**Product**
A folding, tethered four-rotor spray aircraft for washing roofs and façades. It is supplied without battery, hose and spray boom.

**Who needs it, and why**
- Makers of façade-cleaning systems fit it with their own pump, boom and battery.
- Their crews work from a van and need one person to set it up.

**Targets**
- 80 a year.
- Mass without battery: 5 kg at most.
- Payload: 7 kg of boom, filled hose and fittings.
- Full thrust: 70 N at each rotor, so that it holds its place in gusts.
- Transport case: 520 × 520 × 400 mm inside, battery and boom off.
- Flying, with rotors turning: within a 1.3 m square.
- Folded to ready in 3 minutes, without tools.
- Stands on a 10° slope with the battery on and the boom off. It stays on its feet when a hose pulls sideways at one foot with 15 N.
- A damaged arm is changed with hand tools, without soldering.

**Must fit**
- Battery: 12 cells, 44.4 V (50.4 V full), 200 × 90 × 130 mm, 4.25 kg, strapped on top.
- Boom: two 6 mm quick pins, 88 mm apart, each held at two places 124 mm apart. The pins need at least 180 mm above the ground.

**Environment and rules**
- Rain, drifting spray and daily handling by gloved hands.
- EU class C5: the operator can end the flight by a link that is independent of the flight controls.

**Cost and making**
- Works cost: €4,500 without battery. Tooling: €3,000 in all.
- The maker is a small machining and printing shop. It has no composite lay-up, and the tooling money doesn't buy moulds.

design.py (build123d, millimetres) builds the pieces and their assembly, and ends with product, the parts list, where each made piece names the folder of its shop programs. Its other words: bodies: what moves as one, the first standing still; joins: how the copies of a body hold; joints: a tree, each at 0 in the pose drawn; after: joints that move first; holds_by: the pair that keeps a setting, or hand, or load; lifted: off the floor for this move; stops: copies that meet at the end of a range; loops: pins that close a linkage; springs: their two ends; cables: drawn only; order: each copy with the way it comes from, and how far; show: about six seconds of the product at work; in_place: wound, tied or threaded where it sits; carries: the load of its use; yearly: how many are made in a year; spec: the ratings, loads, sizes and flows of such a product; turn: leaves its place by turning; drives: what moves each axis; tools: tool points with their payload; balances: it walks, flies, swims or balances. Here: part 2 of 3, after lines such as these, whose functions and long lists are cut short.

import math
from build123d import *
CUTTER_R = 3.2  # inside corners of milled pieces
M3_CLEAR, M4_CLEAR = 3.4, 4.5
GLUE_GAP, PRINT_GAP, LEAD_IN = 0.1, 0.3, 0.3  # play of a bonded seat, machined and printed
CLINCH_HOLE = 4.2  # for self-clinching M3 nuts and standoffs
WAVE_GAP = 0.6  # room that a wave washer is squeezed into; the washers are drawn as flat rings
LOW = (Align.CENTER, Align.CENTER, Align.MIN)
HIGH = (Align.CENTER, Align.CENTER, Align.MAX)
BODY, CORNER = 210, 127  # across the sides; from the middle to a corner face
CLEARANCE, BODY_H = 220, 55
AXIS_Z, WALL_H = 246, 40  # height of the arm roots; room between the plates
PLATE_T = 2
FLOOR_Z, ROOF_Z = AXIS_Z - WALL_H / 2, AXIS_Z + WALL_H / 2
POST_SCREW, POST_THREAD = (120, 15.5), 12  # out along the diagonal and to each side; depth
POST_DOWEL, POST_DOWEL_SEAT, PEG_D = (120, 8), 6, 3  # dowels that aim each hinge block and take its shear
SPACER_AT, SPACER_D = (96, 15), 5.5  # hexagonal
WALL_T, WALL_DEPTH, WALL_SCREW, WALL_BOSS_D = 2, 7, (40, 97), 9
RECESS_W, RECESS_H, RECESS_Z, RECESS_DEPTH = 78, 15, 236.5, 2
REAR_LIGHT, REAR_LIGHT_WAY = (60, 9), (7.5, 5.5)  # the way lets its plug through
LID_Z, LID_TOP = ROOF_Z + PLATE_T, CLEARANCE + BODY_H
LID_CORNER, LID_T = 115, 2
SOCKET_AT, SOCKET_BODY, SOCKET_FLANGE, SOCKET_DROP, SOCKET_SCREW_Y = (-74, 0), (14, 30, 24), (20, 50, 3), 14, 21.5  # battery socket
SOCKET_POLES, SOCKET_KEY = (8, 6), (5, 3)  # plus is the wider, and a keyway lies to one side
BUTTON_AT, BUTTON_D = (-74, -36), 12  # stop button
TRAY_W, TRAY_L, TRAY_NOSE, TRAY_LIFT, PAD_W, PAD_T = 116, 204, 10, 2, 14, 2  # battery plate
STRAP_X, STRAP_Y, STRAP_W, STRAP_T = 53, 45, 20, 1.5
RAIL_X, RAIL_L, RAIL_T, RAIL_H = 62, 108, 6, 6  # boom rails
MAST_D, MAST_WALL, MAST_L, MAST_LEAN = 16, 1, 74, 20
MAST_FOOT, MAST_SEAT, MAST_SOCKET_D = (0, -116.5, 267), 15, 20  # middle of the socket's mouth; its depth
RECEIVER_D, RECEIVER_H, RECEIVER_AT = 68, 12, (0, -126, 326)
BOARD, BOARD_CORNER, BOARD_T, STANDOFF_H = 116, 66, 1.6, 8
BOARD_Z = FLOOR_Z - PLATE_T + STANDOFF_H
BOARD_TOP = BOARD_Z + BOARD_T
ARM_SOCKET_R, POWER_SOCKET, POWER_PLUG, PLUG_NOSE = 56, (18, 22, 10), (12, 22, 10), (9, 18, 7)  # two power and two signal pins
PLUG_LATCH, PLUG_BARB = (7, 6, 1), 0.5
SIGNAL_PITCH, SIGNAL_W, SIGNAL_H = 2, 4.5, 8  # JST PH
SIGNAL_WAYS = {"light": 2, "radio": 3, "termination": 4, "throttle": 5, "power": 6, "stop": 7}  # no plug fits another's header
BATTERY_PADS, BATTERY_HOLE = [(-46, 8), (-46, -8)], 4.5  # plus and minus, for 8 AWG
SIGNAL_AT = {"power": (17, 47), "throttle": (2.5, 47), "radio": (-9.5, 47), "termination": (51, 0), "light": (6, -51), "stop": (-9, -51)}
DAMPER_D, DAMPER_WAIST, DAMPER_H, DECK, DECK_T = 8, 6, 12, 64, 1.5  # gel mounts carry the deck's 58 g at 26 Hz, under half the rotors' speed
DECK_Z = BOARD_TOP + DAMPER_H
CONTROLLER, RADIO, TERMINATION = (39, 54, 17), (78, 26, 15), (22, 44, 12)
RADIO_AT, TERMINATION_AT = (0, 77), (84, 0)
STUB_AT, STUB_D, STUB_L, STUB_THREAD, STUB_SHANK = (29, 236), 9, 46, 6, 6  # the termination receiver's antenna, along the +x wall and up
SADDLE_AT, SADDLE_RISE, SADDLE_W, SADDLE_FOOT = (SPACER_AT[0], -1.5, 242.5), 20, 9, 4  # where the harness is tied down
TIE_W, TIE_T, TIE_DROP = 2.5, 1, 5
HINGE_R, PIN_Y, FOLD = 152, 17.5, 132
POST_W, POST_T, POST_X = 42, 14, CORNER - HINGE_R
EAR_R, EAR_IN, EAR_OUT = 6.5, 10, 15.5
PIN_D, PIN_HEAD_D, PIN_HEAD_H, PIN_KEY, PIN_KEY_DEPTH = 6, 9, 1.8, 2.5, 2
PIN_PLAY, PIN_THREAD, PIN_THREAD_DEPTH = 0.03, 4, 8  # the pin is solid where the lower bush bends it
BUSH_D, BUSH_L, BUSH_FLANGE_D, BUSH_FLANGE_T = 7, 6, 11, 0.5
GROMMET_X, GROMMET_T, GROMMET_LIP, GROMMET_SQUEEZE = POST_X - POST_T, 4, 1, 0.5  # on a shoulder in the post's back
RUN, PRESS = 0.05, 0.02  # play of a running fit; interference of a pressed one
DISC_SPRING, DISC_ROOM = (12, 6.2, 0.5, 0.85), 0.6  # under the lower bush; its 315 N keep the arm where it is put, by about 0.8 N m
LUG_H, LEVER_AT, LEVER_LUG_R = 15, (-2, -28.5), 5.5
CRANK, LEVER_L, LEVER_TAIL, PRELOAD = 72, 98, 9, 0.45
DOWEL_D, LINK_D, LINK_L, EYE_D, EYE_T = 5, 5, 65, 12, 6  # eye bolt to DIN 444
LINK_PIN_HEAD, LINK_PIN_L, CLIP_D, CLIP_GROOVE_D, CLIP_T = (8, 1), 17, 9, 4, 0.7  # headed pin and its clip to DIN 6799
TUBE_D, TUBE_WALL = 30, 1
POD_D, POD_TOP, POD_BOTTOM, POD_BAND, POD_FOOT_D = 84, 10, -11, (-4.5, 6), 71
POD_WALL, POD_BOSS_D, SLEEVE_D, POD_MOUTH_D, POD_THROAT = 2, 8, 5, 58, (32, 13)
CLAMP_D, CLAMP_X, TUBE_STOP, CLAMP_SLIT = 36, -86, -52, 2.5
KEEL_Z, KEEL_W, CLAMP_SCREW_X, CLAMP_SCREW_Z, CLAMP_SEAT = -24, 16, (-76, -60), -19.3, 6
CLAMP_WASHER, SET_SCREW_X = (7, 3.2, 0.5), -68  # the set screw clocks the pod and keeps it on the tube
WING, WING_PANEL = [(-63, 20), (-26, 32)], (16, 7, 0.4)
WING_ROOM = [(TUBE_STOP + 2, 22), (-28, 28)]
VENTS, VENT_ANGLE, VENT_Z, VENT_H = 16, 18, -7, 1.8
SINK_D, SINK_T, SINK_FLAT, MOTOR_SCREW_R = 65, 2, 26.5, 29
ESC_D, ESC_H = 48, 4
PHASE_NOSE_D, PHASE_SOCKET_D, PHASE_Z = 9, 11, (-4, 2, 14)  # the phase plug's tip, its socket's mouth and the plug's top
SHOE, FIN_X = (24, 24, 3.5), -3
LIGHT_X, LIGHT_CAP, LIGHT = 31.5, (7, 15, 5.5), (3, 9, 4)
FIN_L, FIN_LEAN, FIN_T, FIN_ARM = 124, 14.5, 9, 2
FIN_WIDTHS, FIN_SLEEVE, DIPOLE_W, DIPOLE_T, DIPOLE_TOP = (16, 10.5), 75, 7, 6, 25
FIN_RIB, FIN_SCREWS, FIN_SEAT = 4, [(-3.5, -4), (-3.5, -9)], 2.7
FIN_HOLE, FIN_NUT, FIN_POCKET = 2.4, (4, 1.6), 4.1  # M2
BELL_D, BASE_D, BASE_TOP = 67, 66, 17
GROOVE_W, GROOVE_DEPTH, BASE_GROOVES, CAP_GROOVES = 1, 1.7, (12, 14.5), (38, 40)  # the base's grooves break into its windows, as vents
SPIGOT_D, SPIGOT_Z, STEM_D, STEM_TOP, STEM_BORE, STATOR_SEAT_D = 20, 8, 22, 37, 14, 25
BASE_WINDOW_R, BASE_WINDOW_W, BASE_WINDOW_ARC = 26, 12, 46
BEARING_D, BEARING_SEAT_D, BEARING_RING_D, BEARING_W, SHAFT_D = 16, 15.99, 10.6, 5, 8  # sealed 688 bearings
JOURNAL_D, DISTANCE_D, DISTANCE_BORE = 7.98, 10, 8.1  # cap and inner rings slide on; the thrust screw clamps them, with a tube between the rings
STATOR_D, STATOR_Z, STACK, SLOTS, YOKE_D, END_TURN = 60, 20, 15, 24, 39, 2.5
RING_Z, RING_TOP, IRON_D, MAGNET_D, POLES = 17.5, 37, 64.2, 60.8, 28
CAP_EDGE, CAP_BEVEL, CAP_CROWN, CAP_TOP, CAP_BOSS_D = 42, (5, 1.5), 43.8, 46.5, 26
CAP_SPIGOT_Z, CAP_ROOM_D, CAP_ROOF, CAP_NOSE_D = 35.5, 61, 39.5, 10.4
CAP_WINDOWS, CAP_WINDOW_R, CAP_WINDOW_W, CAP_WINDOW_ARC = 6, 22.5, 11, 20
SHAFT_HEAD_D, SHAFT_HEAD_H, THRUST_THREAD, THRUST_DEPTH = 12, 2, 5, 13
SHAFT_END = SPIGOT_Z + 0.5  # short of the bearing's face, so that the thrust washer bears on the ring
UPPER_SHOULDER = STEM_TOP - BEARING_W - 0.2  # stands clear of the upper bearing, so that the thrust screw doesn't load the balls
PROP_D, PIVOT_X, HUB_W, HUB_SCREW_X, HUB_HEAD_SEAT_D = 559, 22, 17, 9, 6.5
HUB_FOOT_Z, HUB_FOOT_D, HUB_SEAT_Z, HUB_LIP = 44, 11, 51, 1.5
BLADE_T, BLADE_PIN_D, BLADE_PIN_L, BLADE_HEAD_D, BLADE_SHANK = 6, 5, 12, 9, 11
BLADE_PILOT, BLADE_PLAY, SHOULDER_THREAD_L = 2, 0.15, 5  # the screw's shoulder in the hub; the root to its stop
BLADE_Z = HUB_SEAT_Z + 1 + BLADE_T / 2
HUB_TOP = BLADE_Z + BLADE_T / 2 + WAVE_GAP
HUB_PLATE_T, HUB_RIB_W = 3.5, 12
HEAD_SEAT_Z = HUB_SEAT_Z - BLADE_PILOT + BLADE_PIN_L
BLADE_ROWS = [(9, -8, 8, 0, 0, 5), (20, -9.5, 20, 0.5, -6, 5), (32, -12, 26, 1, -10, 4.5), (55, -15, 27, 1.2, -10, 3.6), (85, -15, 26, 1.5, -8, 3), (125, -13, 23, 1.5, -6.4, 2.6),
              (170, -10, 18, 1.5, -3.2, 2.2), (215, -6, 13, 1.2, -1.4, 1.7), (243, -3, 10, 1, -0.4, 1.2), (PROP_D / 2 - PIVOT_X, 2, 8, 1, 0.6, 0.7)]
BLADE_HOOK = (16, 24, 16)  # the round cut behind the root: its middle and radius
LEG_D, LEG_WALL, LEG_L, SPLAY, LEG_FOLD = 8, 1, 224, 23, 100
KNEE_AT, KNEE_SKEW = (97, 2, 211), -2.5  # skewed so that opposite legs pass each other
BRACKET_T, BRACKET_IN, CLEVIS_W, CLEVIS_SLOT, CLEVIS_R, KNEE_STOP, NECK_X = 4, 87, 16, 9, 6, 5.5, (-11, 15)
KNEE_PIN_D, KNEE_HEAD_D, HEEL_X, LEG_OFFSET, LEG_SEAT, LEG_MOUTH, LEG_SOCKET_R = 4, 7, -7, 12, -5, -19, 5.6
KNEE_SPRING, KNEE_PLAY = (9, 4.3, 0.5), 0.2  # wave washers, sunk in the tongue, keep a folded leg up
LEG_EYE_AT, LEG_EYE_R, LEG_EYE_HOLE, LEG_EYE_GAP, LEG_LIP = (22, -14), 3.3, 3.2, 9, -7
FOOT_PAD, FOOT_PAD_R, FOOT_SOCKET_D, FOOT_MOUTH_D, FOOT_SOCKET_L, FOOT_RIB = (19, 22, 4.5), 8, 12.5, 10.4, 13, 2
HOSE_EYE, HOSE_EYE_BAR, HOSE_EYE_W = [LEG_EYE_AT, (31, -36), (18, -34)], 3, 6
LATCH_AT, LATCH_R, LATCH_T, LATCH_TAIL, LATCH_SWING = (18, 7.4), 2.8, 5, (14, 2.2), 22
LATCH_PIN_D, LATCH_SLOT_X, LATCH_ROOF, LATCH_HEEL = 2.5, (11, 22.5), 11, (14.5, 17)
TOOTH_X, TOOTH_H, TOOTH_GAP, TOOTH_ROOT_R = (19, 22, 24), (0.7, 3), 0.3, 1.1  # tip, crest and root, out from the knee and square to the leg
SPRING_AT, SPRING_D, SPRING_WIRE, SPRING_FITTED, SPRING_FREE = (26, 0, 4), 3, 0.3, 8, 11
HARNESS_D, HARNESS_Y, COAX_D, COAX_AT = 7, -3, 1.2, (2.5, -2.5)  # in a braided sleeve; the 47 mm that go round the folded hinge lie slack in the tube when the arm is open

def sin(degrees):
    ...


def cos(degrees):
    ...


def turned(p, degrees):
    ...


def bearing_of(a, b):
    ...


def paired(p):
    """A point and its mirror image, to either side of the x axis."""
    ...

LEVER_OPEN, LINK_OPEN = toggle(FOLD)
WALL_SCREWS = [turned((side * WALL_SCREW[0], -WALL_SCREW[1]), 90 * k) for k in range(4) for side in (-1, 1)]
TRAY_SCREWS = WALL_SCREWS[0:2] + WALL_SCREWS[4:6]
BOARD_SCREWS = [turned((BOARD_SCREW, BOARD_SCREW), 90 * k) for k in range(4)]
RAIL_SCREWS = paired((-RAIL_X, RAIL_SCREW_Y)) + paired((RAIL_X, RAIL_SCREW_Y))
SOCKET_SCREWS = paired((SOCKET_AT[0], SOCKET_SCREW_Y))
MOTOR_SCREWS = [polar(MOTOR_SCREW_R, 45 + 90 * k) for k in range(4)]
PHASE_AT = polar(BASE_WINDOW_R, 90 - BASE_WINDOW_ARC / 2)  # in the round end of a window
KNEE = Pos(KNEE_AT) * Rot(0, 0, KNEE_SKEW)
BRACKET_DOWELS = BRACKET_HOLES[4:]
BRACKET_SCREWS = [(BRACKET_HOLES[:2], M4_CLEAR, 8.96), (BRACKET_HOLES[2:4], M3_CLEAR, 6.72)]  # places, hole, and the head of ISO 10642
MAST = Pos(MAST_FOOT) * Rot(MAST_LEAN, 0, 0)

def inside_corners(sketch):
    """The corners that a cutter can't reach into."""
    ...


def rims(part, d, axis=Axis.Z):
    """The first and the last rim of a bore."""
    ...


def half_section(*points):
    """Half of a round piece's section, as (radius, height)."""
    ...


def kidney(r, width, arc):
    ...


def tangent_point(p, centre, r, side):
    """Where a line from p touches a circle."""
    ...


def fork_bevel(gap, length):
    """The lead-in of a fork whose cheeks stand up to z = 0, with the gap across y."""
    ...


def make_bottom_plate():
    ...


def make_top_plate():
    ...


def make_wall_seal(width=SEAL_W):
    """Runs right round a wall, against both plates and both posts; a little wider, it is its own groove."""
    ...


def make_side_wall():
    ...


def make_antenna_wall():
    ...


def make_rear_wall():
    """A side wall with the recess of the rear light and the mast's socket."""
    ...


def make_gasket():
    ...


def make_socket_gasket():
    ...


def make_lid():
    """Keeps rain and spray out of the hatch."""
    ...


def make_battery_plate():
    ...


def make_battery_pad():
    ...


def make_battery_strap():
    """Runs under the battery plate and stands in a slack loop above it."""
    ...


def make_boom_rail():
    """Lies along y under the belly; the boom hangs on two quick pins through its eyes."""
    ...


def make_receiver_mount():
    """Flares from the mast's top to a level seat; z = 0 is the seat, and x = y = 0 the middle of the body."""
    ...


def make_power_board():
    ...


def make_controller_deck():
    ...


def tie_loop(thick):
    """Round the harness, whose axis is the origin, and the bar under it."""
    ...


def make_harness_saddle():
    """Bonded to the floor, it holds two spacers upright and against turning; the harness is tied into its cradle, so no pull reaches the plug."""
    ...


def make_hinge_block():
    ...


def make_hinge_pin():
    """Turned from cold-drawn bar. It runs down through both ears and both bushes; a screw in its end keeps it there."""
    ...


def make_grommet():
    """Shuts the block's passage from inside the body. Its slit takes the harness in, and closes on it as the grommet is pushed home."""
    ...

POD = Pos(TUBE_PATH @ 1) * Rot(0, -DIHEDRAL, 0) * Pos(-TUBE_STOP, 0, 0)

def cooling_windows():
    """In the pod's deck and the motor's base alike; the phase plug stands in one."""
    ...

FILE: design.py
def make_motor_pod():
    r, (low, high), foot = POD_D / 2, POD_BAND, POD_FOOT_D / 2
    seat, floor, roof = POD_BOTTOM + SINK_T, POD_BOTTOM + SINK_T + POD_WALL, POD_TOP - POD_WALL
    with BuildPart() as pod:
        with BuildSketch(Plane.YZ.offset(CLAMP_X)) as clamp:
            Circle(CLAMP_D / 2)
            left, right = (-KEEL_W / 2, KEEL_Z), (KEEL_W / 2, KEEL_Z)
            Polygon(left, right, tangent_point(right, (0, 0), CLAMP_D / 2, 1), tangent_point(left, (0, 0), CLAMP_D / 2, -1), align=None)
            fillet(clamp.vertices().group_by(Axis.Y)[0], 2)
        extrude(amount=-CLAMP_X - 30)
        chamfer(pod.faces().sort_by(Axis.X)[0].edges(), 0.8)
        with BuildSketch(Plane.XZ):
            Polygon((CLAMP_X, KEEL_Z - 1), (TUBE_STOP - 3, KEEL_Z - 1), (-36, POD_BOTTOM + 2), (-30, POD_BOTTOM + 2), (-30, POD_TOP), (-38, POD_TOP), (TUBE_STOP + 1, CLAMP_D / 2 + 1), (CLAMP_X, CLAMP_D / 2 + 1), align=None)
        extrude(amount=CLAMP_D, both=True, mode=Mode.INTERSECT)
        with BuildSketch(Plane.XY.offset(low + 1)):
            Polygon(*[(x, -y) for x, y in WING], *WING[::-1], align=None)
        extrude(amount=high - low - 1.5)
        for side in (-1, 1):
            (x0, y0), (x1, y1) = WING
            with Locations(Pos(x0 + 0.65 * (x1 - x0), side * (y0 + 0.65 * (y1 - y0)), (low + high) / 2) * Rot(0, 0, side * bearing_of(*WING))):
                Box(WING_PANEL[0], 2 * WING_PANEL[2], WING_PANEL[1], mode=Mode.SUBTRACT)
        revolve(half_section((0, POD_BOTTOM), (foot, POD_BOTTOM), (r, low), (r, high), (r - POD_TOP + high, POD_TOP), (0, POD_TOP)))
        # room for the speed controller
        revolve(half_section((0, floor), (foot + 1.5, floor), (r - POD_WALL, low + 1), (r - POD_WALL, high - 1), (r - POD_WALL - 3, roof), (0, roof)), mode=Mode.SUBTRACT)
        with BuildSketch(Plane.XY.offset(seat)):
            Circle(POD_MOUTH_D / 2)
            add(sink_outline(), mode=Mode.INTERSECT)
            with Locations(PHASE_AT):
                Circle(PHASE_SOCKET_D / 2 + PRINT_GAP)
        extrude(amount=POD_WALL, mode=Mode.SUBTRACT)
        with BuildSketch(Plane.XY.offset(low + 1 + POD_WALL)):
            Polygon(*[(x, -y) for x, y in WING_ROOM], *WING_ROOM[::-1], align=None)
        extrude(amount=high - low - 1.5 - 2 * POD_WALL, mode=Mode.SUBTRACT)
        with Locations((0, 0, seat)), Locations(*MOTOR_SCREWS):  # pillars for the metal sleeves that the motor's screws bear on
            Cylinder(POD_BOSS_D / 2, roof - seat, align=LOW)
            Cylinder((SLEEVE_D + PRINT_GAP) / 2, POD_TOP - seat, align=LOW, mode=Mode.SUBTRACT)
        with BuildSketch(Plane.XY.offset(POD_BOTTOM)):
            add(sink_outline(PRINT_GAP))
        extrude(amount=SINK_T, mode=Mode.SUBTRACT)
        with Locations((LIGHT_X, 0, POD_BOTTOM)):
            Box(LIGHT[0] + 2 + PRINT_GAP, LIGHT[1] + 2 + PRINT_GAP, floor - POD_BOTTOM + 1, align=LOW, mode=Mode.SUBTRACT)
        with BuildSketch(Plane.XY.offset(roof)):
            Circle((SPIGOT_D + PRINT_GAP) / 2)
            add(cooling_windows())
        extrude(amount=POD_WALL, mode=Mode.SUBTRACT)
        with BuildSketch(Plane.XY.offset(VENT_Z)):  # vents and drains round the lower rim
            for k in range(-5, 6):
                add(kidney(r - 2.5, 6, VENT_ANGLE - 8), rotation=k * 360 / VENTS)
        extrude(amount=VENT_H / 2, both=True, mode=Mode.SUBTRACT)
        with BuildSketch(Plane.YZ.offset(TUBE_STOP)):
            Circle((TUBE_D + GLUE_GAP) / 2)
        extrude(amount=CLAMP_X - TUBE_STOP, mode=Mode.SUBTRACT)
        chamfer(rims(pod, TUBE_D + GLUE_GAP, Axis.X)[0], 2 * LEAD_IN)
        with Locations((SET_SCREW_X, 0)):
            Cylinder(2, CLAMP_D, align=LOW, mode=Mode.SUBTRACT)
        with Locations((-r, 0, 0)):
            Box(-CLAMP_X, CLAMP_SLIT, 1 - KEEL_Z, align=(Align.MAX, Align.CENTER, Align.MAX), mode=Mode.SUBTRACT)
        with BuildSketch(Plane.YZ.offset(TUBE_STOP)):
            RectangleRounded(TUBE_D - 3, TUBE_D - 3, TUBE_D / 2 - 2)
        with BuildSketch(Plane.YZ.offset(5 - r)):
            RectangleRounded(*POD_THROAT, 4)
        loft(mode=Mode.SUBTRACT)
        screws = [(x, CLAMP_SCREW_Z) for x in CLAMP_SCREW_X]
        with BuildSketch(Plane.XZ), Locations(*screws):
            Circle(M3_CLEAR / 2)
        extrude(amount=CLAMP_D, both=True, mode=Mode.SUBTRACT)
        with BuildSketch(Plane.XZ.offset(CLAMP_SEAT)), Locations(*screws):
            RegularPolygon((5.5 + PRINT_GAP) / 2, 6, major_radius=False, rotation=30)
        extrude(amount=10, mode=Mode.SUBTRACT)
        with BuildSketch(Plane.XZ.offset(CLAMP_WASHER[2] - CLAMP_SEAT)), Locations(*screws):
            Circle((CLAMP_WASHER[0] + PRINT_GAP) / 2)
        extrude(amount=-10, mode=Mode.SUBTRACT)
    return pod.part


def sink_outline(play=0.0):
    with BuildSketch() as outline:
        Circle(SINK_D / 2 + play)
        with Locations((SINK_FLAT + play, 0)):
            Rectangle(SINK_D, SINK_D, align=(Align.MIN, Align.CENTER), mode=Mode.SUBTRACT)
    return outline.sketch


def make_heat_sink():
    with BuildPart() as sink:
        with BuildSketch():
            add(sink_outline())
            with Locations(*MOTOR_SCREWS):
                Circle(M3_CLEAR / 2, mode=Mode.SUBTRACT)
        extrude(amount=SINK_T)
    return sink.part


def make_antenna_shoe():
    """Stands in for the fin's foot under the three pods that have no fin."""
    with BuildPart() as shoe:
        with BuildSketch():
            RectangleRounded(*SHOE[:2], 2)
        extrude(amount=-SHOE[2])
    return shoe.part


def make_light_cap():
    with BuildPart() as cap:
        with BuildSketch():
            RectangleRounded(*LIGHT_CAP[:2], 2)
        extrude(amount=-LIGHT_CAP[2])
        fillet(cap.faces().sort_by(Axis.Z)[0].edges(), 0.8)
        Box(LIGHT[0] + 2, LIGHT[1] + 2, 4, align=LOW)
        Box(LIGHT[0] + PRINT_GAP, LIGHT[1] + PRINT_GAP, 12, mode=Mode.SUBTRACT)
    return cap.part


def fin_point(along, across):
    """On the fin, which leans outward: down its middle, and outward from it."""
    return along * sin(FIN_LEAN) + across * cos(FIN_LEAN), -along * cos(FIN_LEAN) + across * sin(FIN_LEAN)


def dipole_side(play=0.0):
    half = DIPOLE_W / 2 + play
    with BuildSketch(Plane.XZ) as side:
        Polygon(fin_point(DIPOLE_TOP, half), fin_point(DIPOLE_TOP, -half), fin_point(FIN_L, -half), fin_point(FIN_L, half), align=None)
    return side.sketch


def make_antenna_fin():
    """Hangs from its foot at z = 0, and carries the radio's dipole in a slot. Two screws close a slit on the dipole's lead."""
    top, middle = (w / 2 for w in FIN_WIDTHS)
    with BuildPart() as fin:
        with BuildSketch(Plane.XZ):
            Polygon((top + 1, 0), (1 - top, 0), (1 - top, -11), (5 - top, -14), fin_point(18, -top + 1), fin_point(FIN_SLEEVE, -middle), fin_point(FIN_SLEEVE - 4, middle), align=None)
        extrude(amount=FIN_T / 2, both=True)
        with BuildSketch(Plane.XZ.offset(FIN_RIB / 2), Plane.XZ.offset(-FIN_RIB / 2 - FIN_T)):  # the outer edge is a rib
            Polygon((top - 2, -1), (2 * top, -1), fin_point(FIN_SLEEVE - 10, top), fin_point(FIN_SLEEVE - 10, middle), fin_point(DIPOLE_TOP, middle), align=None)
        extrude(amount=FIN_T, mode=Mode.SUBTRACT)
        for y, depth in ((-COAX_D / 2, COAX_D), (FIN_SEAT, FIN_T)):
            with Locations((-1, y, -1)):
                Box(top, depth, 14, align=(Align.MAX, Align.MIN, Align.MAX), mode=Mode.SUBTRACT)
        with BuildSketch(Plane.XZ.offset(FIN_SEAT)):  # one pocket holds both nuts
            with Locations(*FIN_SCREWS):
                RegularPolygon(FIN_POCKET / 2, 6, major_radius=False, rotation=30)
            with Locations(FIN_SCREWS[0]):
                Rectangle(FIN_POCKET, math.dist(*FIN_SCREWS), align=(Align.CENTER, Align.MAX))
        extrude(amount=FIN_T, mode=Mode.SUBTRACT)
        with BuildSketch(Plane.XZ), Locations(*FIN_SCREWS):
            Circle(FIN_HOLE / 2)
        extrude(amount=FIN_T, both=True, mode=Mode.SUBTRACT)
        with Locations((-FIN_X, 0, SHOE[2])):
            add(make_antenna_shoe())
        extrude(dipole_side(PRINT_GAP / 2), (DIPOLE_T + PRINT_GAP) / 2, both=True, mode=Mode.SUBTRACT)
        with BuildSketch(Plane.XZ):  # way for the dipole's lead
            Polygon(fin_point(DIPOLE_TOP + 1, 2), fin_point(DIPOLE_TOP + 1, -2), fin_point(22, -top), fin_point(14, -top), fin_point(14, 0), align=None)
        extrude(amount=1.2, both=True, mode=Mode.SUBTRACT)
    return fin.part


# ---------------------------------------------------------------- motor and propeller

def grooved(r, heights):
    return [p for z in heights for p in ((r, z), (r - GROOVE_DEPTH, z), (r - GROOVE_DEPTH, z + GROOVE_W), (r, z + GROOVE_W))]


def make_motor_base():
    r, seat, lead = BASE_D / 2, BEARING_SEAT_D / 2, LEAD_IN
    with BuildPart() as base:
        revolve(half_section((seat + lead, SPIGOT_Z), (SPIGOT_D / 2 - lead, SPIGOT_Z), (SPIGOT_D / 2, SPIGOT_Z + lead), (SPIGOT_D / 2, POD_TOP), (r, POD_TOP), *grooved(r, BASE_GROOVES), (r, BASE_TOP),
                             (STATOR_SEAT_D / 2, BASE_TOP), (STATOR_SEAT_D / 2, STATOR_Z), ((STEM_D - RUN) / 2, STATOR_Z), ((STEM_D - RUN) / 2, STEM_TOP - 0.5), ((STEM_D - RUN) / 2 - 0.5, STEM_TOP),
                             (seat + lead, STEM_TOP), (seat, STEM_TOP - lead), (seat, UPPER_SHOULDER), (STEM_BORE / 2, UPPER_SHOULDER),
                             (STEM_BORE / 2, SPIGOT_Z + BEARING_W), (seat, SPIGOT_Z + BEARING_W), (seat, SPIGOT_Z + lead)))
        with BuildSketch(Plane.XY.offset(POD_TOP)):
            add(cooling_windows())
            with Locations(*MOTOR_SCREWS):
                Circle(1.5)
        extrude(amount=BASE_TOP - POD_TOP, mode=Mode.SUBTRACT)
    return base.part


def make_bell_cap():
    r, spigot = BELL_D / 2, (IRON_D - RUN) / 2
    with BuildPart() as cap:
        revolve(half_section((SHAFT_D / 2, STEM_TOP), (CAP_NOSE_D / 2, STEM_TOP), (CAP_NOSE_D / 2, CAP_ROOF), (CAP_ROOM_D / 2, CAP_ROOF), (CAP_ROOM_D / 2, CAP_SPIGOT_Z), (spigot - 0.3, CAP_SPIGOT_Z),
                             (spigot, CAP_SPIGOT_Z + 0.3), (spigot, RING_TOP), (r, RING_TOP), *grooved(r, CAP_GROOVES), (r, CAP_EDGE), (r - CAP_BEVEL[0], CAP_EDGE + CAP_BEVEL[1]), (CAP_BOSS_D / 2, CAP_CROWN),
                             (CAP_BOSS_D / 2, CAP_TOP), (SHAFT_D / 2 + 0.4, CAP_TOP), (SHAFT_D / 2, CAP_TOP - 0.4)))
        with BuildSketch(Plane.XY.offset(CAP_ROOF)):
            for k in range(CAP_WINDOWS):
                add(kidney(CAP_WINDOW_R, CAP_WINDOW_W, CAP_WINDOW_ARC), rotation=k * 360 / CAP_WINDOWS)
            with GridLocations(2 * HUB_SCREW_X, 0, 2, 1):
                Circle(1.5)
        extrude(amount=CAP_TOP - CAP_ROOF, mode=Mode.SUBTRACT)
    return cap.part


def make_motor_shaft():
    r, head, top = JOURNAL_D / 2, (SHAFT_HEAD_D - RUN) / 2, CAP_TOP + SHAFT_HEAD_H
    with BuildPart() as shaft:
        revolve(half_section((0, SHAFT_END), (r - 0.4, SHAFT_END), (r, SHAFT_END + 0.4), (r, CAP_TOP), (head, CAP_TOP), (head, top - 0.4), (head - 0.4, top), (0, top)))
        with Locations((0, 0, SHAFT_END)):
            Cylinder(THRUST_THREAD / 2, THRUST_DEPTH, align=LOW, mode=Mode.SUBTRACT)
    return shaft.part


def make_bearing_spacer():
    """Sets the bearings apart: the upper one is pressed in on both its rings until it meets this tube, and the thrust screw is tightened before the compound sets."""
    with BuildPart() as spacer:
        with BuildSketch(Plane.XY.offset(SPIGOT_Z + BEARING_W)):
            Circle(DISTANCE_D / 2)
            Circle(DISTANCE_BORE / 2, mode=Mode.SUBTRACT)
        extrude(amount=STEM_TOP - SPIGOT_Z - 2 * BEARING_W)
    return spacer.part


def make_hub():
    block = 2 * PIVOT_X - HUB_W - 2 * BLADE_PLAY  # its ends stop the blades
    with BuildPart() as hub:
        with Locations((0, 0, CAP_TOP)):
            Box(block, HUB_W, HUB_TOP - CAP_TOP, align=LOW)
        with BuildSketch(Plane.XY.offset(HUB_SEAT_Z)):
            SlotCenterToCenter(2 * PIVOT_X, HUB_W)
        extrude(amount=-HUB_LIP)
        with BuildSketch(Plane.XY.offset(CAP_TOP)) as web:
            SlotCenterToCenter(2 * PIVOT_X, HUB_FOOT_D)
            Rectangle(block, HUB_W)
            fillet(inside_corners(web.sketch_local), 2.6)
        extrude(amount=HUB_SEAT_Z - HUB_LIP - CAP_TOP)
        with Locations((0, 0, HUB_FOOT_Z)), GridLocations(2 * PIVOT_X, 0, 2, 1):
            Cylinder(HUB_FOOT_D / 2, CAP_TOP - HUB_FOOT_Z, align=LOW)
            Cylinder(2, HUB_SEAT_Z - HUB_FOOT_Z, align=LOW, mode=Mode.SUBTRACT)
        with Locations((0, 0, HUB_SEAT_Z)), GridLocations(2 * PIVOT_X, 0, 2, 1):
            Cylinder(BLADE_PIN_D / 2, BLADE_PILOT, align=HIGH, mode=Mode.SUBTRACT)
        with Locations((0, 0, CAP_TOP)):
            Cylinder(SHAFT_HEAD_D / 2, SHAFT_HEAD_H + 0.3, align=LOW, mode=Mode.SUBTRACT)
            with GridLocations(2 * HUB_SCREW_X, 0, 2, 1):
                Cylinder(M3_CLEAR / 2, HUB_TOP - CAP_TOP, align=LOW, mode=Mode.SUBTRACT)
        chamfer(rims(hub, SHAFT_HEAD_D)[0], LEAD_IN)
    return hub.part


def make_hub_plate():
    with BuildPart() as plate:
        with BuildSketch(Plane.XY.offset(HUB_TOP)):
            SlotCenterToCenter(2 * PIVOT_X, HUB_W)
        extrude(amount=HUB_LIP)
        with BuildSketch(Plane.XY.offset(HUB_TOP)):
            SlotCenterToCenter(2 * PIVOT_X, HUB_RIB_W)
        extrude(amount=HUB_PLATE_T)
        for x, d, head in ((PIVOT_X, BLADE_PIN_D, BLADE_HEAD_D + 0.5), (HUB_SCREW_X, M3_CLEAR, HUB_HEAD_SEAT_D)):
            with Locations((0, 0, HUB_TOP + HUB_PLATE_T)), GridLocations(2 * x, 0, 2, 1):
                CounterBoreHole(d / 2, head / 2, HUB_TOP + HUB_PLATE_T - HEAD_SEAT_Z)
    return plate.part


def aerofoil(x, lead, trail, lead_z, trail_z, thick, hand):
    """A cambered section across the span, with a blunt trailing edge."""
    def point(s, side):
        half = thick / 2 * 2.6 * math.sqrt(s) * (1 - s) + 0.2 * s
        return x, hand * (lead + (trail - lead) * s), lead_z + (trail_z - lead_z) * s + (lead_z - trail_z) * 0.45 * s * (1 - s) + side * half

    shares = (1, 0.75, 0.5, 0.28, 0.12, 0.03)
    points = [*(point(s, 1) for s in shares), point(0, 0), *(point(s, -1) for s in shares[::-1])]
    return Face(Wire([Edge.make_spline(points, parameters=list(range(len(points)))), Edge.make_line(points[-1], points[0])]))


def make_blade(hand):
    """hand 1 turns clockwise from above, -1 anticlockwise; the pivot is the origin."""
    with BuildPart() as blade:
        loft([aerofoil(*row, hand) for row in BLADE_ROWS])
        with Locations((BLADE_HOOK[0], hand * BLADE_HOOK[1])):
            Cylinder(BLADE_HOOK[2], 40, mode=Mode.SUBTRACT)
        with BuildSketch():
            Circle(HUB_W / 2)
            Rectangle(BLADE_SHANK, HUB_W, align=(Align.MIN, Align.CENTER))
        extrude(amount=BLADE_T / 2, both=True)
        Cylinder((BLADE_PIN_D + RUN) / 2, BLADE_T, mode=Mode.SUBTRACT)
    return blade.part


# ---------------------------------------------------------------- legs

def make_leg_bracket():
    """The knee's axis is the origin; the neck's underside stops the leg at both ends of its swing."""
    base = CLEARANCE - KNEE_AT[2]
    with BuildPart() as bracket:
        with BuildSketch(Plane.XY.offset(base)):
            with Locations(Rot(0, 0, -KNEE_SKEW) * Pos(BRACKET_IN - KNEE_AT[0] - 2, -KNEE_AT[1])):
                RectangleRounded(CORNER - BRACKET_IN + 1, POST_W, 4, align=(Align.MIN, Align.CENTER))
        extrude(amount=BRACKET_T)
        with BuildSketch(Plane.XZ) as side:
            with Locations((NECK_X[0], KNEE_STOP)):
                Rectangle(LATCH_AT[0] - NECK_X[0], base - KNEE_STOP, align=Align.MIN)
            with Locations(LATCH_AT):
                Circle(LATCH_R)
                Rectangle(2 * LATCH_R, LATCH_R, align=(Align.CENTER, Align.MIN))
            fillet([v for v in inside_corners(side.sketch_local) if v.Y < LATCH_AT[1]], CUTTER_R)
            Circle(CLEVIS_R)
            back = (NECK_X[0], 0)
            Polygon((NECK_X[0], KNEE_STOP), back, tangent_point(back, (0, 0), CLEVIS_R, 1), (0, 0), (CLEVIS_R, 0), (CLEVIS_R, KNEE_STOP), align=None)
        extrude(amount=CLEVIS_W / 2, both=True)
        with Locations((0, 0, KNEE_STOP)):
            Box(2 * -NECK_X[0], CLEVIS_SLOT, 20, align=HIGH, mode=Mode.SUBTRACT)
        with Locations(Pos(0, 0, -CLEVIS_R) * Rot(180, 0, 0)):
            add(fork_bevel(CLEVIS_SLOT, 2 * CLEVIS_R), mode=Mode.SUBTRACT)
        with BuildSketch(Plane.XY.offset(LATCH_ROOF)), Locations((LATCH_SLOT_X[0], 0)):
            RectangleRounded(LATCH_SLOT_X[1] - LATCH_SLOT_X[0], LATCH_T + KNEE_PLAY, 2.1, align=(Align.MIN, Align.CENTER))
        extrude(amount=-LATCH_ROOF, mode=Mode.SUBTRACT)
        with Locations(SPRING_AT):
            Cylinder(SPRING_D / 2 + 0.3, SPRING_FITTED, align=LOW, mode=Mode.SUBTRACT)
        with BuildSketch(Plane.XZ):
            Circle(KNEE_PIN_D / 2)
            with Locations(LATCH_AT):
                Circle((LATCH_PIN_D - PRESS) / 2)
        extrude(amount=CLEVIS_W / 2, both=True, mode=Mode.SUBTRACT)
        with Locations((0, 0, base)), Locations(*BRACKET_DOWELS):
            Cylinder((PEG_D + GLUE_GAP) / 2, BRACKET_T, align=LOW, mode=Mode.SUBTRACT)
        for places, d, head in BRACKET_SCREWS:
            with Locations(*[Pos(x, y, base) * Rot(180, 0, 0) for x, y in places]):
                CounterSinkHole(d / 2, head / 2, BRACKET_T, 90)
        chamfer(rims(bracket, KNEE_PIN_D, Axis.Y)[0], LEAD_IN)
    return bracket.part


def make_leg_socket():
    """The knee's axis is the origin, and the leg runs down -z."""
    nose, inner, outer = KNEE_STOP - 0.3, LEG_OFFSET - LEG_SOCKET_R, LEG_OFFSET + LEG_SOCKET_R
    stop = [turned((x, KNEE_STOP), -SPLAY) for x in (CLEVIS_R + 0.5, NECK_X[1])]
    heel = turned((HEEL_X, KNEE_STOP), LEG_FOLD - SPLAY)
    wide = [(inner, LEG_MOUTH), (outer, LEG_MOUTH), tangent_point((outer, LEG_MOUTH), LEG_EYE_AT, LEG_EYE_R, 1), LEG_EYE_AT, tangent_point(stop[1], LEG_EYE_AT, LEG_EYE_R, -1), stop[1], stop[0], (inner + 0.2, -1)]
    with BuildPart() as socket:
        with BuildSketch(Plane.XZ):
            Polygon(*wide, align=None)
            with Locations(LEG_EYE_AT):
                Circle(LEG_EYE_R)
        extrude(amount=CLEVIS_W / 2, both=True)
        with BuildSketch(Plane.XZ):
            Circle(nose)
            Polygon(heel, (inner, LEG_MOUTH), (LEG_OFFSET, -5), stop[0], tangent_point(stop[0], (0, 0), nose, 1), (0, 0), tangent_point(heel, (0, 0), nose, -1), align=None)
        extrude(amount=CLEVIS_SLOT / 2 - KNEE_PLAY, both=True)
        with BuildSketch(Plane.XZ.offset(CLEVIS_SLOT / 2 - WAVE_GAP), Plane.XZ.offset(-CLEVIS_SLOT / 2)):
            Circle((KNEE_SPRING[0] + 0.3) / 2)
        extrude(amount=WAVE_GAP, mode=Mode.SUBTRACT)
        with BuildSketch(Plane.XY.offset(LEG_LIP)) as gap, Locations((LEG_OFFSET, 0)):  # between the eyes, up to the lip that the latch holds
            Rectangle(20, LEG_EYE_GAP, align=(Align.MIN, Align.CENTER))
            Circle(LEG_SOCKET_R, mode=Mode.SUBTRACT)
            fillet(gap.vertices().group_by(Axis.X)[0], 1.6)
        extrude(amount=LEG_MOUTH, mode=Mode.SUBTRACT)
        with Locations((LEG_OFFSET, 0, LEG_SEAT)):
            Cylinder((LEG_D + GLUE_GAP) / 2, 30, align=HIGH, mode=Mode.SUBTRACT)
        with BuildSketch(Plane.XZ):
            Circle(KNEE_PIN_D / 2)
            with Locations(LEG_EYE_AT):
                Circle(LEG_EYE_HOLE / 2)
        extrude(amount=CLEVIS_W, both=True, mode=Mode.SUBTRACT)
        chamfer([rims(socket, LEG_D + GLUE_GAP)[0], *rims(socket, KNEE_PIN_D, Axis.Y)], LEAD_IN)
    return socket.part


def make_leg_latch():
    """The knee's axis is the origin. A finger lifts the tail to fold the leg; coming down, the socket's slope pushes the tooth aside."""
    base, face = CLEARANCE - KNEE_AT[2] - LATCH_AT[1], LEG_LIP - TOOTH_GAP
    tip, crest, root = TOOTH_X
    tail = [tuple(Vector(LATCH_AT) + Vector(turned(p, -LATCH_SWING)))[:2] for p in ((LATCH_TAIL[0], base - LATCH_TAIL[1]), (LATCH_TAIL[0], base), (0, base))]
    tooth = [turned(p, SPLAY) for p in ((root, face), (tip, face), (tip, face - TOOTH_H[0]), (crest, LEG_LIP - TOOTH_H[1]))]
    heel = [(x, LATCH_ROOF) for x in LATCH_HEEL]
    with BuildPart() as latch:
        with BuildSketch(Plane.XZ) as side:
            Polygon(tangent_point(tooth[0], LATCH_AT, LATCH_R, -1), *tooth, *tail, align=None)
            Polygon(LATCH_AT, tangent_point(heel[1], LATCH_AT, LATCH_R, -1), *heel[::-1], tangent_point(heel[0], LATCH_AT, LATCH_R, 1), align=None)
            with Locations(LATCH_AT):
                Circle(LATCH_R)
            fillet(inside_corners(side.sketch_local), TOOTH_ROOT_R)
            with Locations(LATCH_AT):
                Circle((LATCH_PIN_D + RUN) / 2, mode=Mode.SUBTRACT)
        extrude(amount=LATCH_T / 2, both=True)
        with Locations(SPRING_AT):
            Cylinder(SPRING_D / 2 + 0.1, SPRING_FITTED, align=LOW, mode=Mode.SUBTRACT)
    return latch.part


def make_latch_spring():
    return make_ring(SPRING_D, SPRING_D - 2 * SPRING_WIRE, SPRING_FITTED)


LEG = KNEE * Rot(0, -SPLAY, 0)
ANKLE = turned((LEG_OFFSET, LEG_SEAT - LEG_L), SPLAY)  # the leg's lower end, from the knee


def make_foot():
    """Stands on z = 0, under the leg's end."""
    ankle = Plane(Pos(0, 0, KNEE_AT[2] + ANKLE[1]) * Rot(0, -SPLAY, 0))
    with BuildPart() as foot:
        with BuildSketch(Plane.XY):
            RectangleRounded(*FOOT_PAD[:2], FOOT_PAD_R)
        extrude(amount=FOOT_PAD[2])
        fillet(foot.faces().sort_by(Axis.Z)[-1].edges(), 1)
        with Locations(ankle.offset(-2.6)):
            Cone(FOOT_SOCKET_D / 2, FOOT_MOUTH_D / 2, FOOT_SOCKET_L + 2.6, align=LOW)
        for y, z in ((FOOT_PAD[1] / 2 - 2, -1.5), (FOOT_MOUTH_D / 2, 5)):
            with BuildSketch(ankle.offset(z)):
                Rectangle(FOOT_RIB, 2 * y)
        loft()
        with BuildSketch(ankle):
            Circle((LEG_D + PRINT_GAP) / 2)
        extrude(amount=FOOT_SOCKET_L, mode=Mode.SUBTRACT)
        chamfer(rims(foot, LEG_D + PRINT_GAP)[1], LEAD_IN)
    return foot.part


def make_hose_eye():
    """Hangs between the eyes of one leg socket and rests against the leg."""
    with BuildPart() as eye:
        with BuildSketch(Plane.XZ) as loop:
            with BuildLine() as path:
                FilletPolyline(*HOSE_EYE, radius=3.5)
            trace(path.line, HOSE_EYE_BAR)
            with Locations(HOSE_EYE[-1]):
                Circle(HOSE_EYE[-1][0] - LEG_OFFSET - LEG_D / 2)
            with Locations(LEG_EYE_AT):
                Circle(LEG_EYE_R)
            fillet(inside_corners(loop.sketch_local), CUTTER_R)
        extrude(amount=HOSE_EYE_W / 2, both=True)
        with BuildSketch(Plane.XZ), Locations(LEG_EYE_AT):
            Circle(LEG_EYE_R)
        extrude(amount=LEG_EYE_GAP / 2 - 0.02, both=True)
        with BuildSketch(Plane.XZ), Locations(LEG_EYE_AT):
            Circle(LEG_EYE_HOLE / 2)
        extrude(amount=LEG_EYE_GAP, both=True, mode=Mode.SUBTRACT)
    return eye.part


# ---------------------------------------------------------------- bought parts

def make_ring(outside, bore, height, z=0):
    """Tubes, washers, bearing rings, sleeves and inserts; balls and knurls are left off."""
    with BuildPart() as ring:
        with BuildSketch(Plane.XY.offset(z)):
            Circle(outside / 2)
            Circle(bore / 2, mode=Mode.SUBTRACT)
        extrude(amount=height)
    return ring.part

def make_screw(kind, d, length):
    r, tip = d / 2, [(0, -length), (0.38 * d, -length), (d / 2, 0.12 * d - length)]
    top = {"button": 0.55 * d, "cap": d, "sunk": 0, "tapping": 0.83 * d}[kind]
    head = {"button": [(r, 0), (0.95 * d, 0), (0.95 * d, 0.08 * d), (0.86 * d, 0.22 * d), (0.66 * d, 0.42 * d), (0.39 * d, top)],
            "cap": [(r, 0), (0.917 * d, 0), (0.917 * d, 0.9 * d), (0.83 * d, top)],
            "sunk": [(r, -0.62 * d), (1.12 * d, 0)],
            "tapping": [(r, 0), (0.95 * d, 0), (0.95 * d, 0.48 * d), (0.62 * d, top)]}[kind]
    if kind == "tapping":
        tip = [(0, -length), (0.1 * d, -length), (r, 0.8 * d - length)]
    with BuildPart() as screw:
        revolve(half_section(*tip, *head, (0, top)))
        with BuildSketch(Plane.XY.offset(top)):
            RegularPolygon((0.41 if kind == "cap" else 0.31) * d, 6, major_radius=False)
        extrude(amount=-0.35 * d, mode=Mode.SUBTRACT)
    return screw.part


def make_fin_nut():
    with BuildPart() as nut:
        with BuildSketch():
            RegularPolygon(FIN_NUT[0] / 2, 6, major_radius=False)
            Circle(1, mode=Mode.SUBTRACT)
        extrude(amount=FIN_NUT[1])
    return nut.part


def make_disc_spring():
    """Drawn at its free height, about the middle of its room."""
    outer, bore, thick, free = DISC_SPRING
    with BuildPart() as spring:
        revolve(half_section((bore / 2, free / 2), (bore / 2, free / 2 - thick), (outer / 2, -free / 2), (outer / 2, thick - free / 2)))
    return spring.part


def make_lock_nut():
    with BuildPart() as nut:
        with BuildSketch():
            RegularPolygon(2.75, 6, major_radius=False)
        extrude(amount=2.4)
        Cylinder(2.6, 4, align=LOW)
        Cylinder(1.5, 4, align=LOW, mode=Mode.SUBTRACT)
    return nut.part


def make_spacer():
    with BuildPart() as spacer:
        with BuildSketch():
            RegularPolygon(SPACER_D / 2, 6, major_radius=False)
            Circle(1.5, mode=Mode.SUBTRACT)
        extrude(amount=WALL_H)
    return spacer.part


def make_set_screw(d, length):
    with BuildPart() as screw:
        Cylinder(d / 2, length, align=HIGH)
        chamfer(screw.faces().sort_by(Axis.Z)[0].edges(), 0.12 * d)
        with BuildSketch():
            RegularPolygon(d / 4, 6, major_radius=False)
        extrude(amount=-0.52 * d, mode=Mode.SUBTRACT)
    return screw.part


def make_cable_tie():
    with BuildPart() as tie:
        extrude(tie_loop(TIE_T), TIE_W / 2, both=True)
        with Locations((0, 0, HARNESS_D / 2 + TIE_T)):
            Box(TIE_W + 2, 4.5, 3.5, align=LOW)
    return tie.part


def make_dowel(d, length):
    with BuildPart() as dowel:
        Cylinder(d / 2, length, align=LOW)
        chamfer(dowel.edges().filter_by(GeomType.CIRCLE), d / 10)
    return dowel.part


def make_bush():
    """Its flange lies on z = 0."""
    with BuildPart() as bush:
        Cylinder(BUSH_FLANGE_D / 2, BUSH_FLANGE_T, align=LOW)
        Cylinder(BUSH_D / 2 + PRESS, BUSH_L - BUSH_FLANGE_T, align=HIGH)
        Cylinder(PIN_D / 2, 2 * BUSH_L, mode=Mode.SUBTRACT)
    return bush.part


def make_eye_bolt():
    with BuildPart() as bolt:
        Sphere(EYE_D / 2)
        Box(EYE_D, EYE_D, EYE_T, mode=Mode.INTERSECT)
        with BuildSketch(Plane.YZ):
            Circle(LINK_D / 2)
        extrude(amount=LINK_L)
        chamfer(bolt.faces().sort_by(Axis.X)[-1].edges(), 0.6)
        Cylinder(DOWEL_D / 2, EYE_T, mode=Mode.SUBTRACT)
    return bolt.part


def make_link_pin():
    r, groove = (DOWEL_D - RUN) / 2, -LUG_H - 0.1
    (d, h), neck, lip = LINK_PIN_HEAD, CLIP_GROOVE_D / 2, groove - CLIP_T - 0.05
    with BuildPart() as pin:
        revolve(half_section((0, -LINK_PIN_L), (r - LEAD_IN, -LINK_PIN_L), (r, LEAD_IN - LINK_PIN_L), (r, lip), (neck, lip), (neck, groove), (r, groove), (r, 0), (d / 2, 0), (d / 2, h - LEAD_IN), (d / 2 - LEAD_IN, h), (0, h)))
    return pin.part


def make_e_clip():
    with BuildPart() as clip:
        with BuildSketch():
            Circle(CLIP_D / 2)
            Circle(CLIP_GROOVE_D / 2, mode=Mode.SUBTRACT)
            Rectangle(CLIP_D, 0.8 * CLIP_GROOVE_D, align=(Align.MIN, Align.CENTER), mode=Mode.SUBTRACT)
        extrude(amount=CLIP_T)
    return clip.part


def make_shoulder_screw(d, length, head_d):
    """Low head; the thread is a size under the shoulder."""
    with BuildPart() as screw:
        Cylinder(head_d / 2, 2, align=LOW)
        chamfer(screw.faces().sort_by(Axis.Z)[-1].edges(), 0.5)
        Cylinder((d - PIN_PLAY) / 2, length, align=HIGH)
        Cylinder((d - 1) / 2, length + SHOULDER_THREAD_L, align=HIGH)
        with BuildSketch(Plane.XY.offset(2)):
            RegularPolygon(d / 4, 6, major_radius=False)
        extrude(amount=-1.8, mode=Mode.SUBTRACT)
    return screw.part


def make_clinch_nut():
    with BuildPart() as nut:
        Cylinder(3.15, 1.5, align=LOW)
        Cylinder(CLINCH_HOLE / 2, 0.9, align=HIGH)
        Cylinder(1.5, 4, mode=Mode.SUBTRACT)
    return nut.part


def make_stator():
    with BuildPart() as stator:
        with BuildSketch(Plane.XY.offset(STATOR_Z)):
            Circle(STATOR_D / 2)
            Circle(STATOR_D / 2 - 1.2, mode=Mode.SUBTRACT)
            with PolarLocations(STATOR_D / 2, SLOTS, 180 / SLOTS):
                Rectangle(4, 1.6, mode=Mode.SUBTRACT)
            Circle(YOKE_D / 2)
            with PolarLocations((YOKE_D + STATOR_D) / 4 - 0.5, SLOTS):
                Rectangle((STATOR_D - YOKE_D) / 2, 2.4)
            Circle(STEM_D / 2, mode=Mode.SUBTRACT)
        extrude(amount=STACK)
    return stator.part


def make_winding():
    """A coil round each tooth, joined by the ring of their end connections."""
    inner, outer = YOKE_D / 2 + 0.8, STATOR_D / 2 - 1.6
    with BuildPart() as winding:
        with BuildSketch(Plane.XY.offset(STATOR_Z - END_TURN)):
            with PolarLocations(0, SLOTS):
                Polygon((inner, -2.4), (outer, -3.4), (outer, 3.4), (inner, 2.4), align=None)
        extrude(amount=STACK + 2 * END_TURN)
        with BuildSketch(Plane.XY.offset(STATOR_Z - END_TURN)):
            Circle(inner + 2)
            Circle(inner - 1, mode=Mode.SUBTRACT)
        extrude(amount=END_TURN - 0.5)
        with Locations((0, 0, STATOR_Z)), PolarLocations((inner + outer) / 2, SLOTS):
            Box(12, 2.4, STACK, align=LOW, mode=Mode.SUBTRACT)
    return winding.part


def make_magnet_ring():
    with BuildPart() as ring:
        with BuildSketch(Plane.XY.offset(STATOR_Z - 0.5)):
            with PolarLocations(MAGNET_D / 2, POLES):
                Rectangle(2, 5.4, align=(Align.MIN, Align.CENTER))
        extrude(amount=CAP_SPIGOT_Z - 0.2 - STATOR_Z + 0.5)
        add(make_ring(BELL_D, IRON_D, RING_TOP - RING_Z, RING_Z))
    return ring.part


def phase_nose(play=0.0):
    """Keyed by a flat."""
    with BuildPart() as nose:
        with BuildSketch(Plane.XY.offset(PHASE_Z[0])), Locations(PHASE_AT):
            Circle(PHASE_NOSE_D / 2 + play)
            with Locations((PHASE_NOSE_D / 2 - 1 + play, 0)):
                Rectangle(PHASE_NOSE_D, PHASE_NOSE_D, align=(Align.MIN, Align.CENTER), mode=Mode.SUBTRACT)
        extrude(amount=POD_TOP - PHASE_Z[0])
        chamfer(nose.faces().sort_by(Axis.Z)[0].edges(), 0.6)
    return nose.part


def make_speed_controller():
    with BuildPart() as controller:
        Cylinder(ESC_D / 2, ESC_H, align=LOW)
        with Locations((0, 0, ESC_H + 3)), GridLocations(0, 26, 1, 2):
            Cylinder(4, 22, rotation=(0, 90, 0))
        with Locations((-8, 0, ESC_H)):
            Box(8, 14, 8, align=LOW)
        with Locations((16, 0, ESC_H)):
            Box(5, 8, 4, align=LOW)
        with Locations(PHASE_AT):
            Cylinder(PHASE_SOCKET_D / 2, PHASE_Z[1] - POD_BOTTOM - SINK_T, align=LOW)
        with Locations((0, 0, -POD_BOTTOM - SINK_T - 0.5)):
            add(phase_nose(GLUE_GAP), mode=Mode.SUBTRACT)
    return controller.part


def make_phase_plug():
    """Bonded in the motor's base; the speed controller's socket slides onto it as the pod is shut."""
    with BuildPart() as plug:
        add(phase_nose())
        with Locations((*PHASE_AT, POD_TOP)):
            Cylinder((BASE_WINDOW_W - GLUE_GAP) / 2, PHASE_Z[2] - POD_TOP, align=LOW)
    return plug.part


def make_case(size, radius=2):
    """A bought unit in a plain housing, standing on z = 0."""
    with BuildPart() as case:
        with BuildSketch():
            RectangleRounded(*size[:2], radius)
        extrude(amount=size[2])
        chamfer(case.faces().sort_by(Axis.Z)[-1].edges(), radius / 3)
    return case.part


def make_signal_plug(name):
    return make_case((SIGNAL_PITCH * (SIGNAL_WAYS[name] + 1), SIGNAL_W, SIGNAL_H), 0.6)


def plug_nose(tight=0.0):
    """Keyed by two cut corners; it points to -x."""
    with BuildPart() as nose:
        Box(PLUG_NOSE[0], PLUG_NOSE[1] + tight, PLUG_NOSE[2] + tight, align=(Align.MAX, Align.CENTER, Align.CENTER))
        chamfer(nose.edges().filter_by(Axis.X).group_by(Axis.Y)[0], 2)
    return nose.part


def make_arm_socket():
    with BuildPart() as socket:
        Box(*POWER_SOCKET, align=LOW)
        with Locations((POWER_SOCKET[0] / 2, 0, POWER_SOCKET[2] / 2)):
            add(plug_nose(), mode=Mode.SUBTRACT)
        with Locations((POWER_SOCKET[0] / 2 - PLUG_LATCH[0] + 1, 0, POWER_SOCKET[2])):
            Box(2.2, PLUG_LATCH[1] + 0.4, PLUG_BARB + 0.1, align=HIGH, mode=Mode.SUBTRACT)
    return socket.part


def make_arm_plug():
    with BuildPart() as plug:
        Box(*POWER_PLUG, align=(Align.MIN, Align.CENTER, Align.CENTER))
        chamfer(plug.faces().sort_by(Axis.X)[-1].edges().filter_by(Axis.Z), 5)
        add(plug_nose(2 * PRESS))
        with BuildSketch(Plane.XZ), Locations((0, POWER_PLUG[2] / 2)):
            reach, _, thick = PLUG_LATCH
            Polygon((reach, 0), (reach, thick + 0.3), (-reach, thick + 0.3), (-reach, 0.3), (1.4 - reach, -PLUG_BARB), (2 - reach, -PLUG_BARB), (2 - reach, 0.3), (reach - 2, 0.3), (reach - 2, 0), align=None)
        extrude(amount=PLUG_LATCH[1] / 2, both=True)
    return plug.part


def make_damper():
    with BuildPart() as damper:
        r, waist = DAMPER_D / 2, DAMPER_WAIST / 2
        revolve(half_section((0, 0), (r, 0), (r, 1), (waist, 3), (waist, DAMPER_H - 5), (r, DAMPER_H - 3), (r, DAMPER_H), (0, DAMPER_H)))
        Cylinder(1.5, 6, align=HIGH)
        with Locations((0, 0, DAMPER_H)):
            Cylinder(1.5, 5.5, align=HIGH, mode=Mode.SUBTRACT)
    return damper.part


def make_battery_socket():
    """Its flange lies on the top plate, z = 0, and its nose stands through the lid."""
    with BuildPart() as socket:
        with BuildSketch():
            RectangleRounded(*SOCKET_FLANGE[:2], 4)
            with GridLocations(0, 2 * SOCKET_SCREW_Y, 1, 2):
                Circle(M3_CLEAR / 2, mode=Mode.SUBTRACT)
        extrude(amount=SOCKET_FLANGE[2])
        with BuildSketch(Plane.XY.offset(-SOCKET_DROP)):
            RectangleRounded(*SOCKET_BODY[:2], 1)
        extrude(amount=SOCKET_BODY[2])
        with BuildSketch(Plane.XY.offset(SOCKET_BODY[2] - SOCKET_DROP)):
            for (_, y), d in zip(BATTERY_PADS, SOCKET_POLES):
                with Locations((0, y)):
                    Circle(d / 2)
            Rectangle(*SOCKET_KEY, align=(Align.MIN, Align.CENTER))
        extrude(amount=-12, mode=Mode.SUBTRACT)
    return socket.part


def make_stop_button():
    with BuildPart() as button:
        Cylinder(BUTTON_D / 2, 16, align=HIGH)
        Cylinder(BUTTON_D / 2 + 2, 2, align=LOW)
        Cylinder(BUTTON_D / 2 - 1, 5, align=LOW)
        fillet(button.faces().sort_by(Axis.Z)[-1].edges(), 1.5)
    return button.part


def make_receiver():
    r = RECEIVER_D / 2
    with BuildPart() as receiver:
        revolve(half_section((0, 0), (r - 10, 0), (r - 1, 3.5), (r, 4.5), (r, RECEIVER_H - 1.5), (r - 1.5, RECEIVER_H - 0.5), (r - 10, RECEIVER_H), (0, RECEIVER_H)))
    return receiver.part


def make_stub_antenna():
    r = STUB_D / 2
    with BuildPart() as stub:
        revolve(half_section((0, -STUB_SHANK), (STUB_THREAD / 2, -STUB_SHANK), (STUB_THREAD / 2, 0), (r, 0), (r, 8), (r - 1, STUB_L - 1), (r - 2, STUB_L), (0, STUB_L)))
    return stub.part


def make_dipole():
    with BuildPart() as dipole:
        extrude(dipole_side(), DIPOLE_T / 2, both=True)
    return dipole.part


# ---------------------------------------------------------------- places

FLIP = Rot(180, 0, 0)
CORNERS = [Rot(0, 0, 225 + 90 * k) for k in range(4)]
HINGES = [c * Pos(HINGE_R, 0, AXIS_Z) for c in CORNERS]
ARMS = [h * Pos(0, PIN_Y) * Rot(0, 0, FOLD) * Pos(0, -PIN_Y) for h in HINGES]
LEVERS = [h * Pos(*LEVER_AT) * Rot(0, 0, LEVER_OPEN) for h in HINGES]
LINKS = [lever * Pos(CRANK, 0) * Rot(0, 0, LINK_OPEN - LEVER_OPEN) for lever in LEVERS]
PODS = [arm * POD for arm in ARMS]
ROTORS = [pod * Rot(0, 0, 90) for pod in PODS]
PIVOTS = [rotor * Pos(side * PIVOT_X, 0) for rotor in ROTORS for side in (-1, 1)]
BLADES = [pivot * Pos(0, 0, BLADE_Z) * Rot(0, 0, 90) for pivot in PIVOTS]
KNEES = [c * KNEE for c in CORNERS]
LEGS = [c * LEG for c in CORNERS]
FIN = PODS[FIN_ARM] * Pos(FIN_X, 0, POD_BOTTOM - SHOE[2])
TRAY_Z = LID_TOP + TRAY_LIFT
WALLS = [Pos(0, 0, FLOOR_Z) * Rot(0, 0, 90 * k) for k in range(4)]
STUB = Pos(BODY / 2, *STUB_AT) * Rot(0, 90, 0)
SIGNAL_SOCKETS = {name: Pos(x, y, BOARD_TOP) * Rot(0, 0, 90 * (abs(x) > abs(y))) for name, (x, y) in SIGNAL_AT.items()}

if __name__ == "__main__":
    def copies(piece, places):
        return [place * piece for place in places]

    def each(frames, *places):
        return [frame * place for frame in frames for place in places]

    def on(z, points, turn=Pos()):
        return [Pos(x, y, z) * turn for x, y in points]

    across = Rot(90, 0, 0)
    assembly = Compound(children=[
        Pos(0, 0, FLOOR_Z - PLATE_T) * make_bottom_plate(),  # Bottom plate-1
        Pos(0, 0, ROOF_Z) * make_top_plate(),  # Top plate-1
        WALLS[0] * make_rear_wall(),  # Rear wall-1
        WALLS[1] * make_antenna_wall(),  # Antenna wall-1
        *copies(make_side_wall(), WALLS[2:]),  # Side wall
        *copies(make_wall_seal(), WALLS),  # Wall seal
        *copies(make_ring(4, 3, -4), on(ROOF_Z, WALL_SCREWS)),  # Wall insert
        *copies(make_screw("tapping", 2.9, 9.5), on(FLOOR_Z - PLATE_T, WALL_SCREWS, FLIP)),  # Wall screw
        *copies(make_spacer(), each(CORNERS, *on(FLOOR_Z, paired(SPACER_AT)))),  # Spacer
        *copies(make_harness_saddle(), each(CORNERS, Pos(SADDLE_AT[0], 0, FLOOR_Z))),  # Harness saddle
        *copies(make_cable_tie(), each(CORNERS, Pos(SADDLE_AT))),  # Cable tie
        *copies(make_screw("button", 3, 8), each(CORNERS, *on(LID_Z, paired(SPACER_AT)))),  # Spacer screw
        *copies(make_screw("button", 4, 10), each(CORNERS, *on(LID_Z, paired(POST_SCREW)))),  # Post screw
        Pos(0, 0, LID_Z) * make_lid(),  # Lid-1
        Pos(0, 0, LID_Z) * make_gasket(),  # Gasket-1
        *copies(make_screw("button", 3, 14), on(LID_TOP, [p for p in WALL_SCREWS if p not in TRAY_SCREWS])),  # Lid screw
        Pos(0, 0, TRAY_Z) * make_battery_plate(),  # Battery plate-1
        *copies(make_screw("button", 3, 18), on(TRAY_Z + PLATE_T, TRAY_SCREWS)),  # Battery plate screw
        *copies(make_battery_pad(), on(TRAY_Z + PLATE_T, [(-WALL_SCREW[0] - 2, 0), (WALL_SCREW[0] + 2, 0)])),  # Battery pad
        *copies(make_battery_strap(), on(LID_TOP, paired((0, STRAP_Y)))),  # Battery strap
        Pos(*SOCKET_AT, LID_Z) * make_battery_socket(),  # Battery socket-1
        Pos(*SOCKET_AT, LID_Z + SOCKET_FLANGE[2]) * make_socket_gasket(),  # Socket gasket-1
        *copies(make_screw("button", 3, 8), on(LID_Z + SOCKET_FLANGE[2], SOCKET_SCREWS)),  # Socket screw
        *copies(make_clinch_nut(), on(ROOF_Z, SOCKET_SCREWS, FLIP)),  # Socket nut
        Pos(*BUTTON_AT, LID_TOP) * make_stop_button(),  # Stop button-1
        *copies(make_ring(BUTTON_D + 3, BUTTON_D, -2), on(LID_TOP - LID_T, [BUTTON_AT])),  # Button nut
        *copies(make_boom_rail(), on(FLOOR_Z - PLATE_T, [(-RAIL_X, 0), (RAIL_X, 0)], Rot(0, 0, 90))),  # Boom rail
        *copies(make_screw("button", 3, 10), on(FLOOR_Z, RAIL_SCREWS)),  # Rail screw
        Pos(0, RECESS_DEPTH - BODY / 2, RECESS_Z) * across * make_case((*REAR_LIGHT, RECESS_DEPTH)),  # Rear light-1
        MAST * Pos(0, 0, -MAST_SEAT) * make_ring(MAST_D, MAST_D - 2 * MAST_WALL, MAST_L),  # Mast-1
        Pos(0, 0, RECEIVER_AT[2]) * make_receiver_mount(),  # Receiver mount-1
        Pos(RECEIVER_AT) * make_receiver(),  # Satellite receiver-1
        *copies(make_ring(CLINCH_HOLE, 3, STANDOFF_H), on(FLOOR_Z - PLATE_T, BOARD_SCREWS)),  # Standoff
        Pos(0, 0, BOARD_Z) * make_power_board(),  # Power board-1
        *copies(make_arm_socket(), each(CORNERS, Pos(ARM_SOCKET_R, 0, BOARD_TOP))),  # Arm socket
        *copies(make_arm_plug(), each(CORNERS, Pos(ARM_SOCKET_R + POWER_SOCKET[0] / 2, 0, BOARD_TOP + POWER_SOCKET[2] / 2))),  # Arm plug
        SIGNAL_SOCKETS["power"] * make_signal_plug("power"),  # Power plug-1
        SIGNAL_SOCKETS["throttle"] * make_signal_plug("throttle"),  # Throttle plug-1
        SIGNAL_SOCKETS["radio"] * make_signal_plug("radio"),  # Radio plug-1
        SIGNAL_SOCKETS["termination"] * make_signal_plug("termination"),  # Termination plug-1
        SIGNAL_SOCKETS["light"] * make_signal_plug("light"),  # Light plug-1
        SIGNAL_SOCKETS["stop"] * make_signal_plug("stop"),  # Stop plug-1
        *copies(make_damper(), on(BOARD_TOP, BOARD_SCREWS)),  # Damper
        Pos(0, 0, DECK_Z) * make_controller_deck(),  # Controller deck-1
        *copies(make_screw("button", 3, 6), on(DECK_Z + DECK_T, BOARD_SCREWS)),  # Deck screw
        Pos(0, 0, DECK_Z + DECK_T) * make_case(CONTROLLER, 4),  # Flight controller-1
        Pos(*RADIO_AT, FLOOR_Z) * make_case(RADIO, 3),  # Radio-1
        Pos(*TERMINATION_AT, FLOOR_Z) * make_case(TERMINATION, 3),  # Termination receiver-1
        STUB * make_stub_antenna(),  # Stub antenna-1
        STUB * Pos(0, 0, -WALL_T) * make_ring(STUB_D, STUB_THREAD, -2),  # Antenna nut-1
        *copies(make_hinge_block(), HINGES),  # Hinge block
        *copies(make_dowel(PEG_D, POST_DOWEL_SEAT + PLATE_T), each(CORNERS, *on(ROOF_Z - POST_DOWEL_SEAT, paired(POST_DOWEL)))),  # Upper dowel
        *copies(make_dowel(PEG_D, POST_DOWEL_SEAT + PLATE_T + BRACKET_T), each(CORNERS, *on(CLEARANCE, paired(POST_DOWEL)))),  # Lower dowel
        *copies(make_grommet(), each(HINGES, Pos(GROMMET_X, 0))),  # Grommet
        *copies(make_hinge_pin(), each(HINGES, Pos(0, PIN_Y, EAR_OUT))),  # Hinge pin
        *copies(make_screw("button", PIN_THREAD, 5), each(HINGES, Pos(0, PIN_Y, -EAR_OUT) * FLIP)),  # Hinge screw
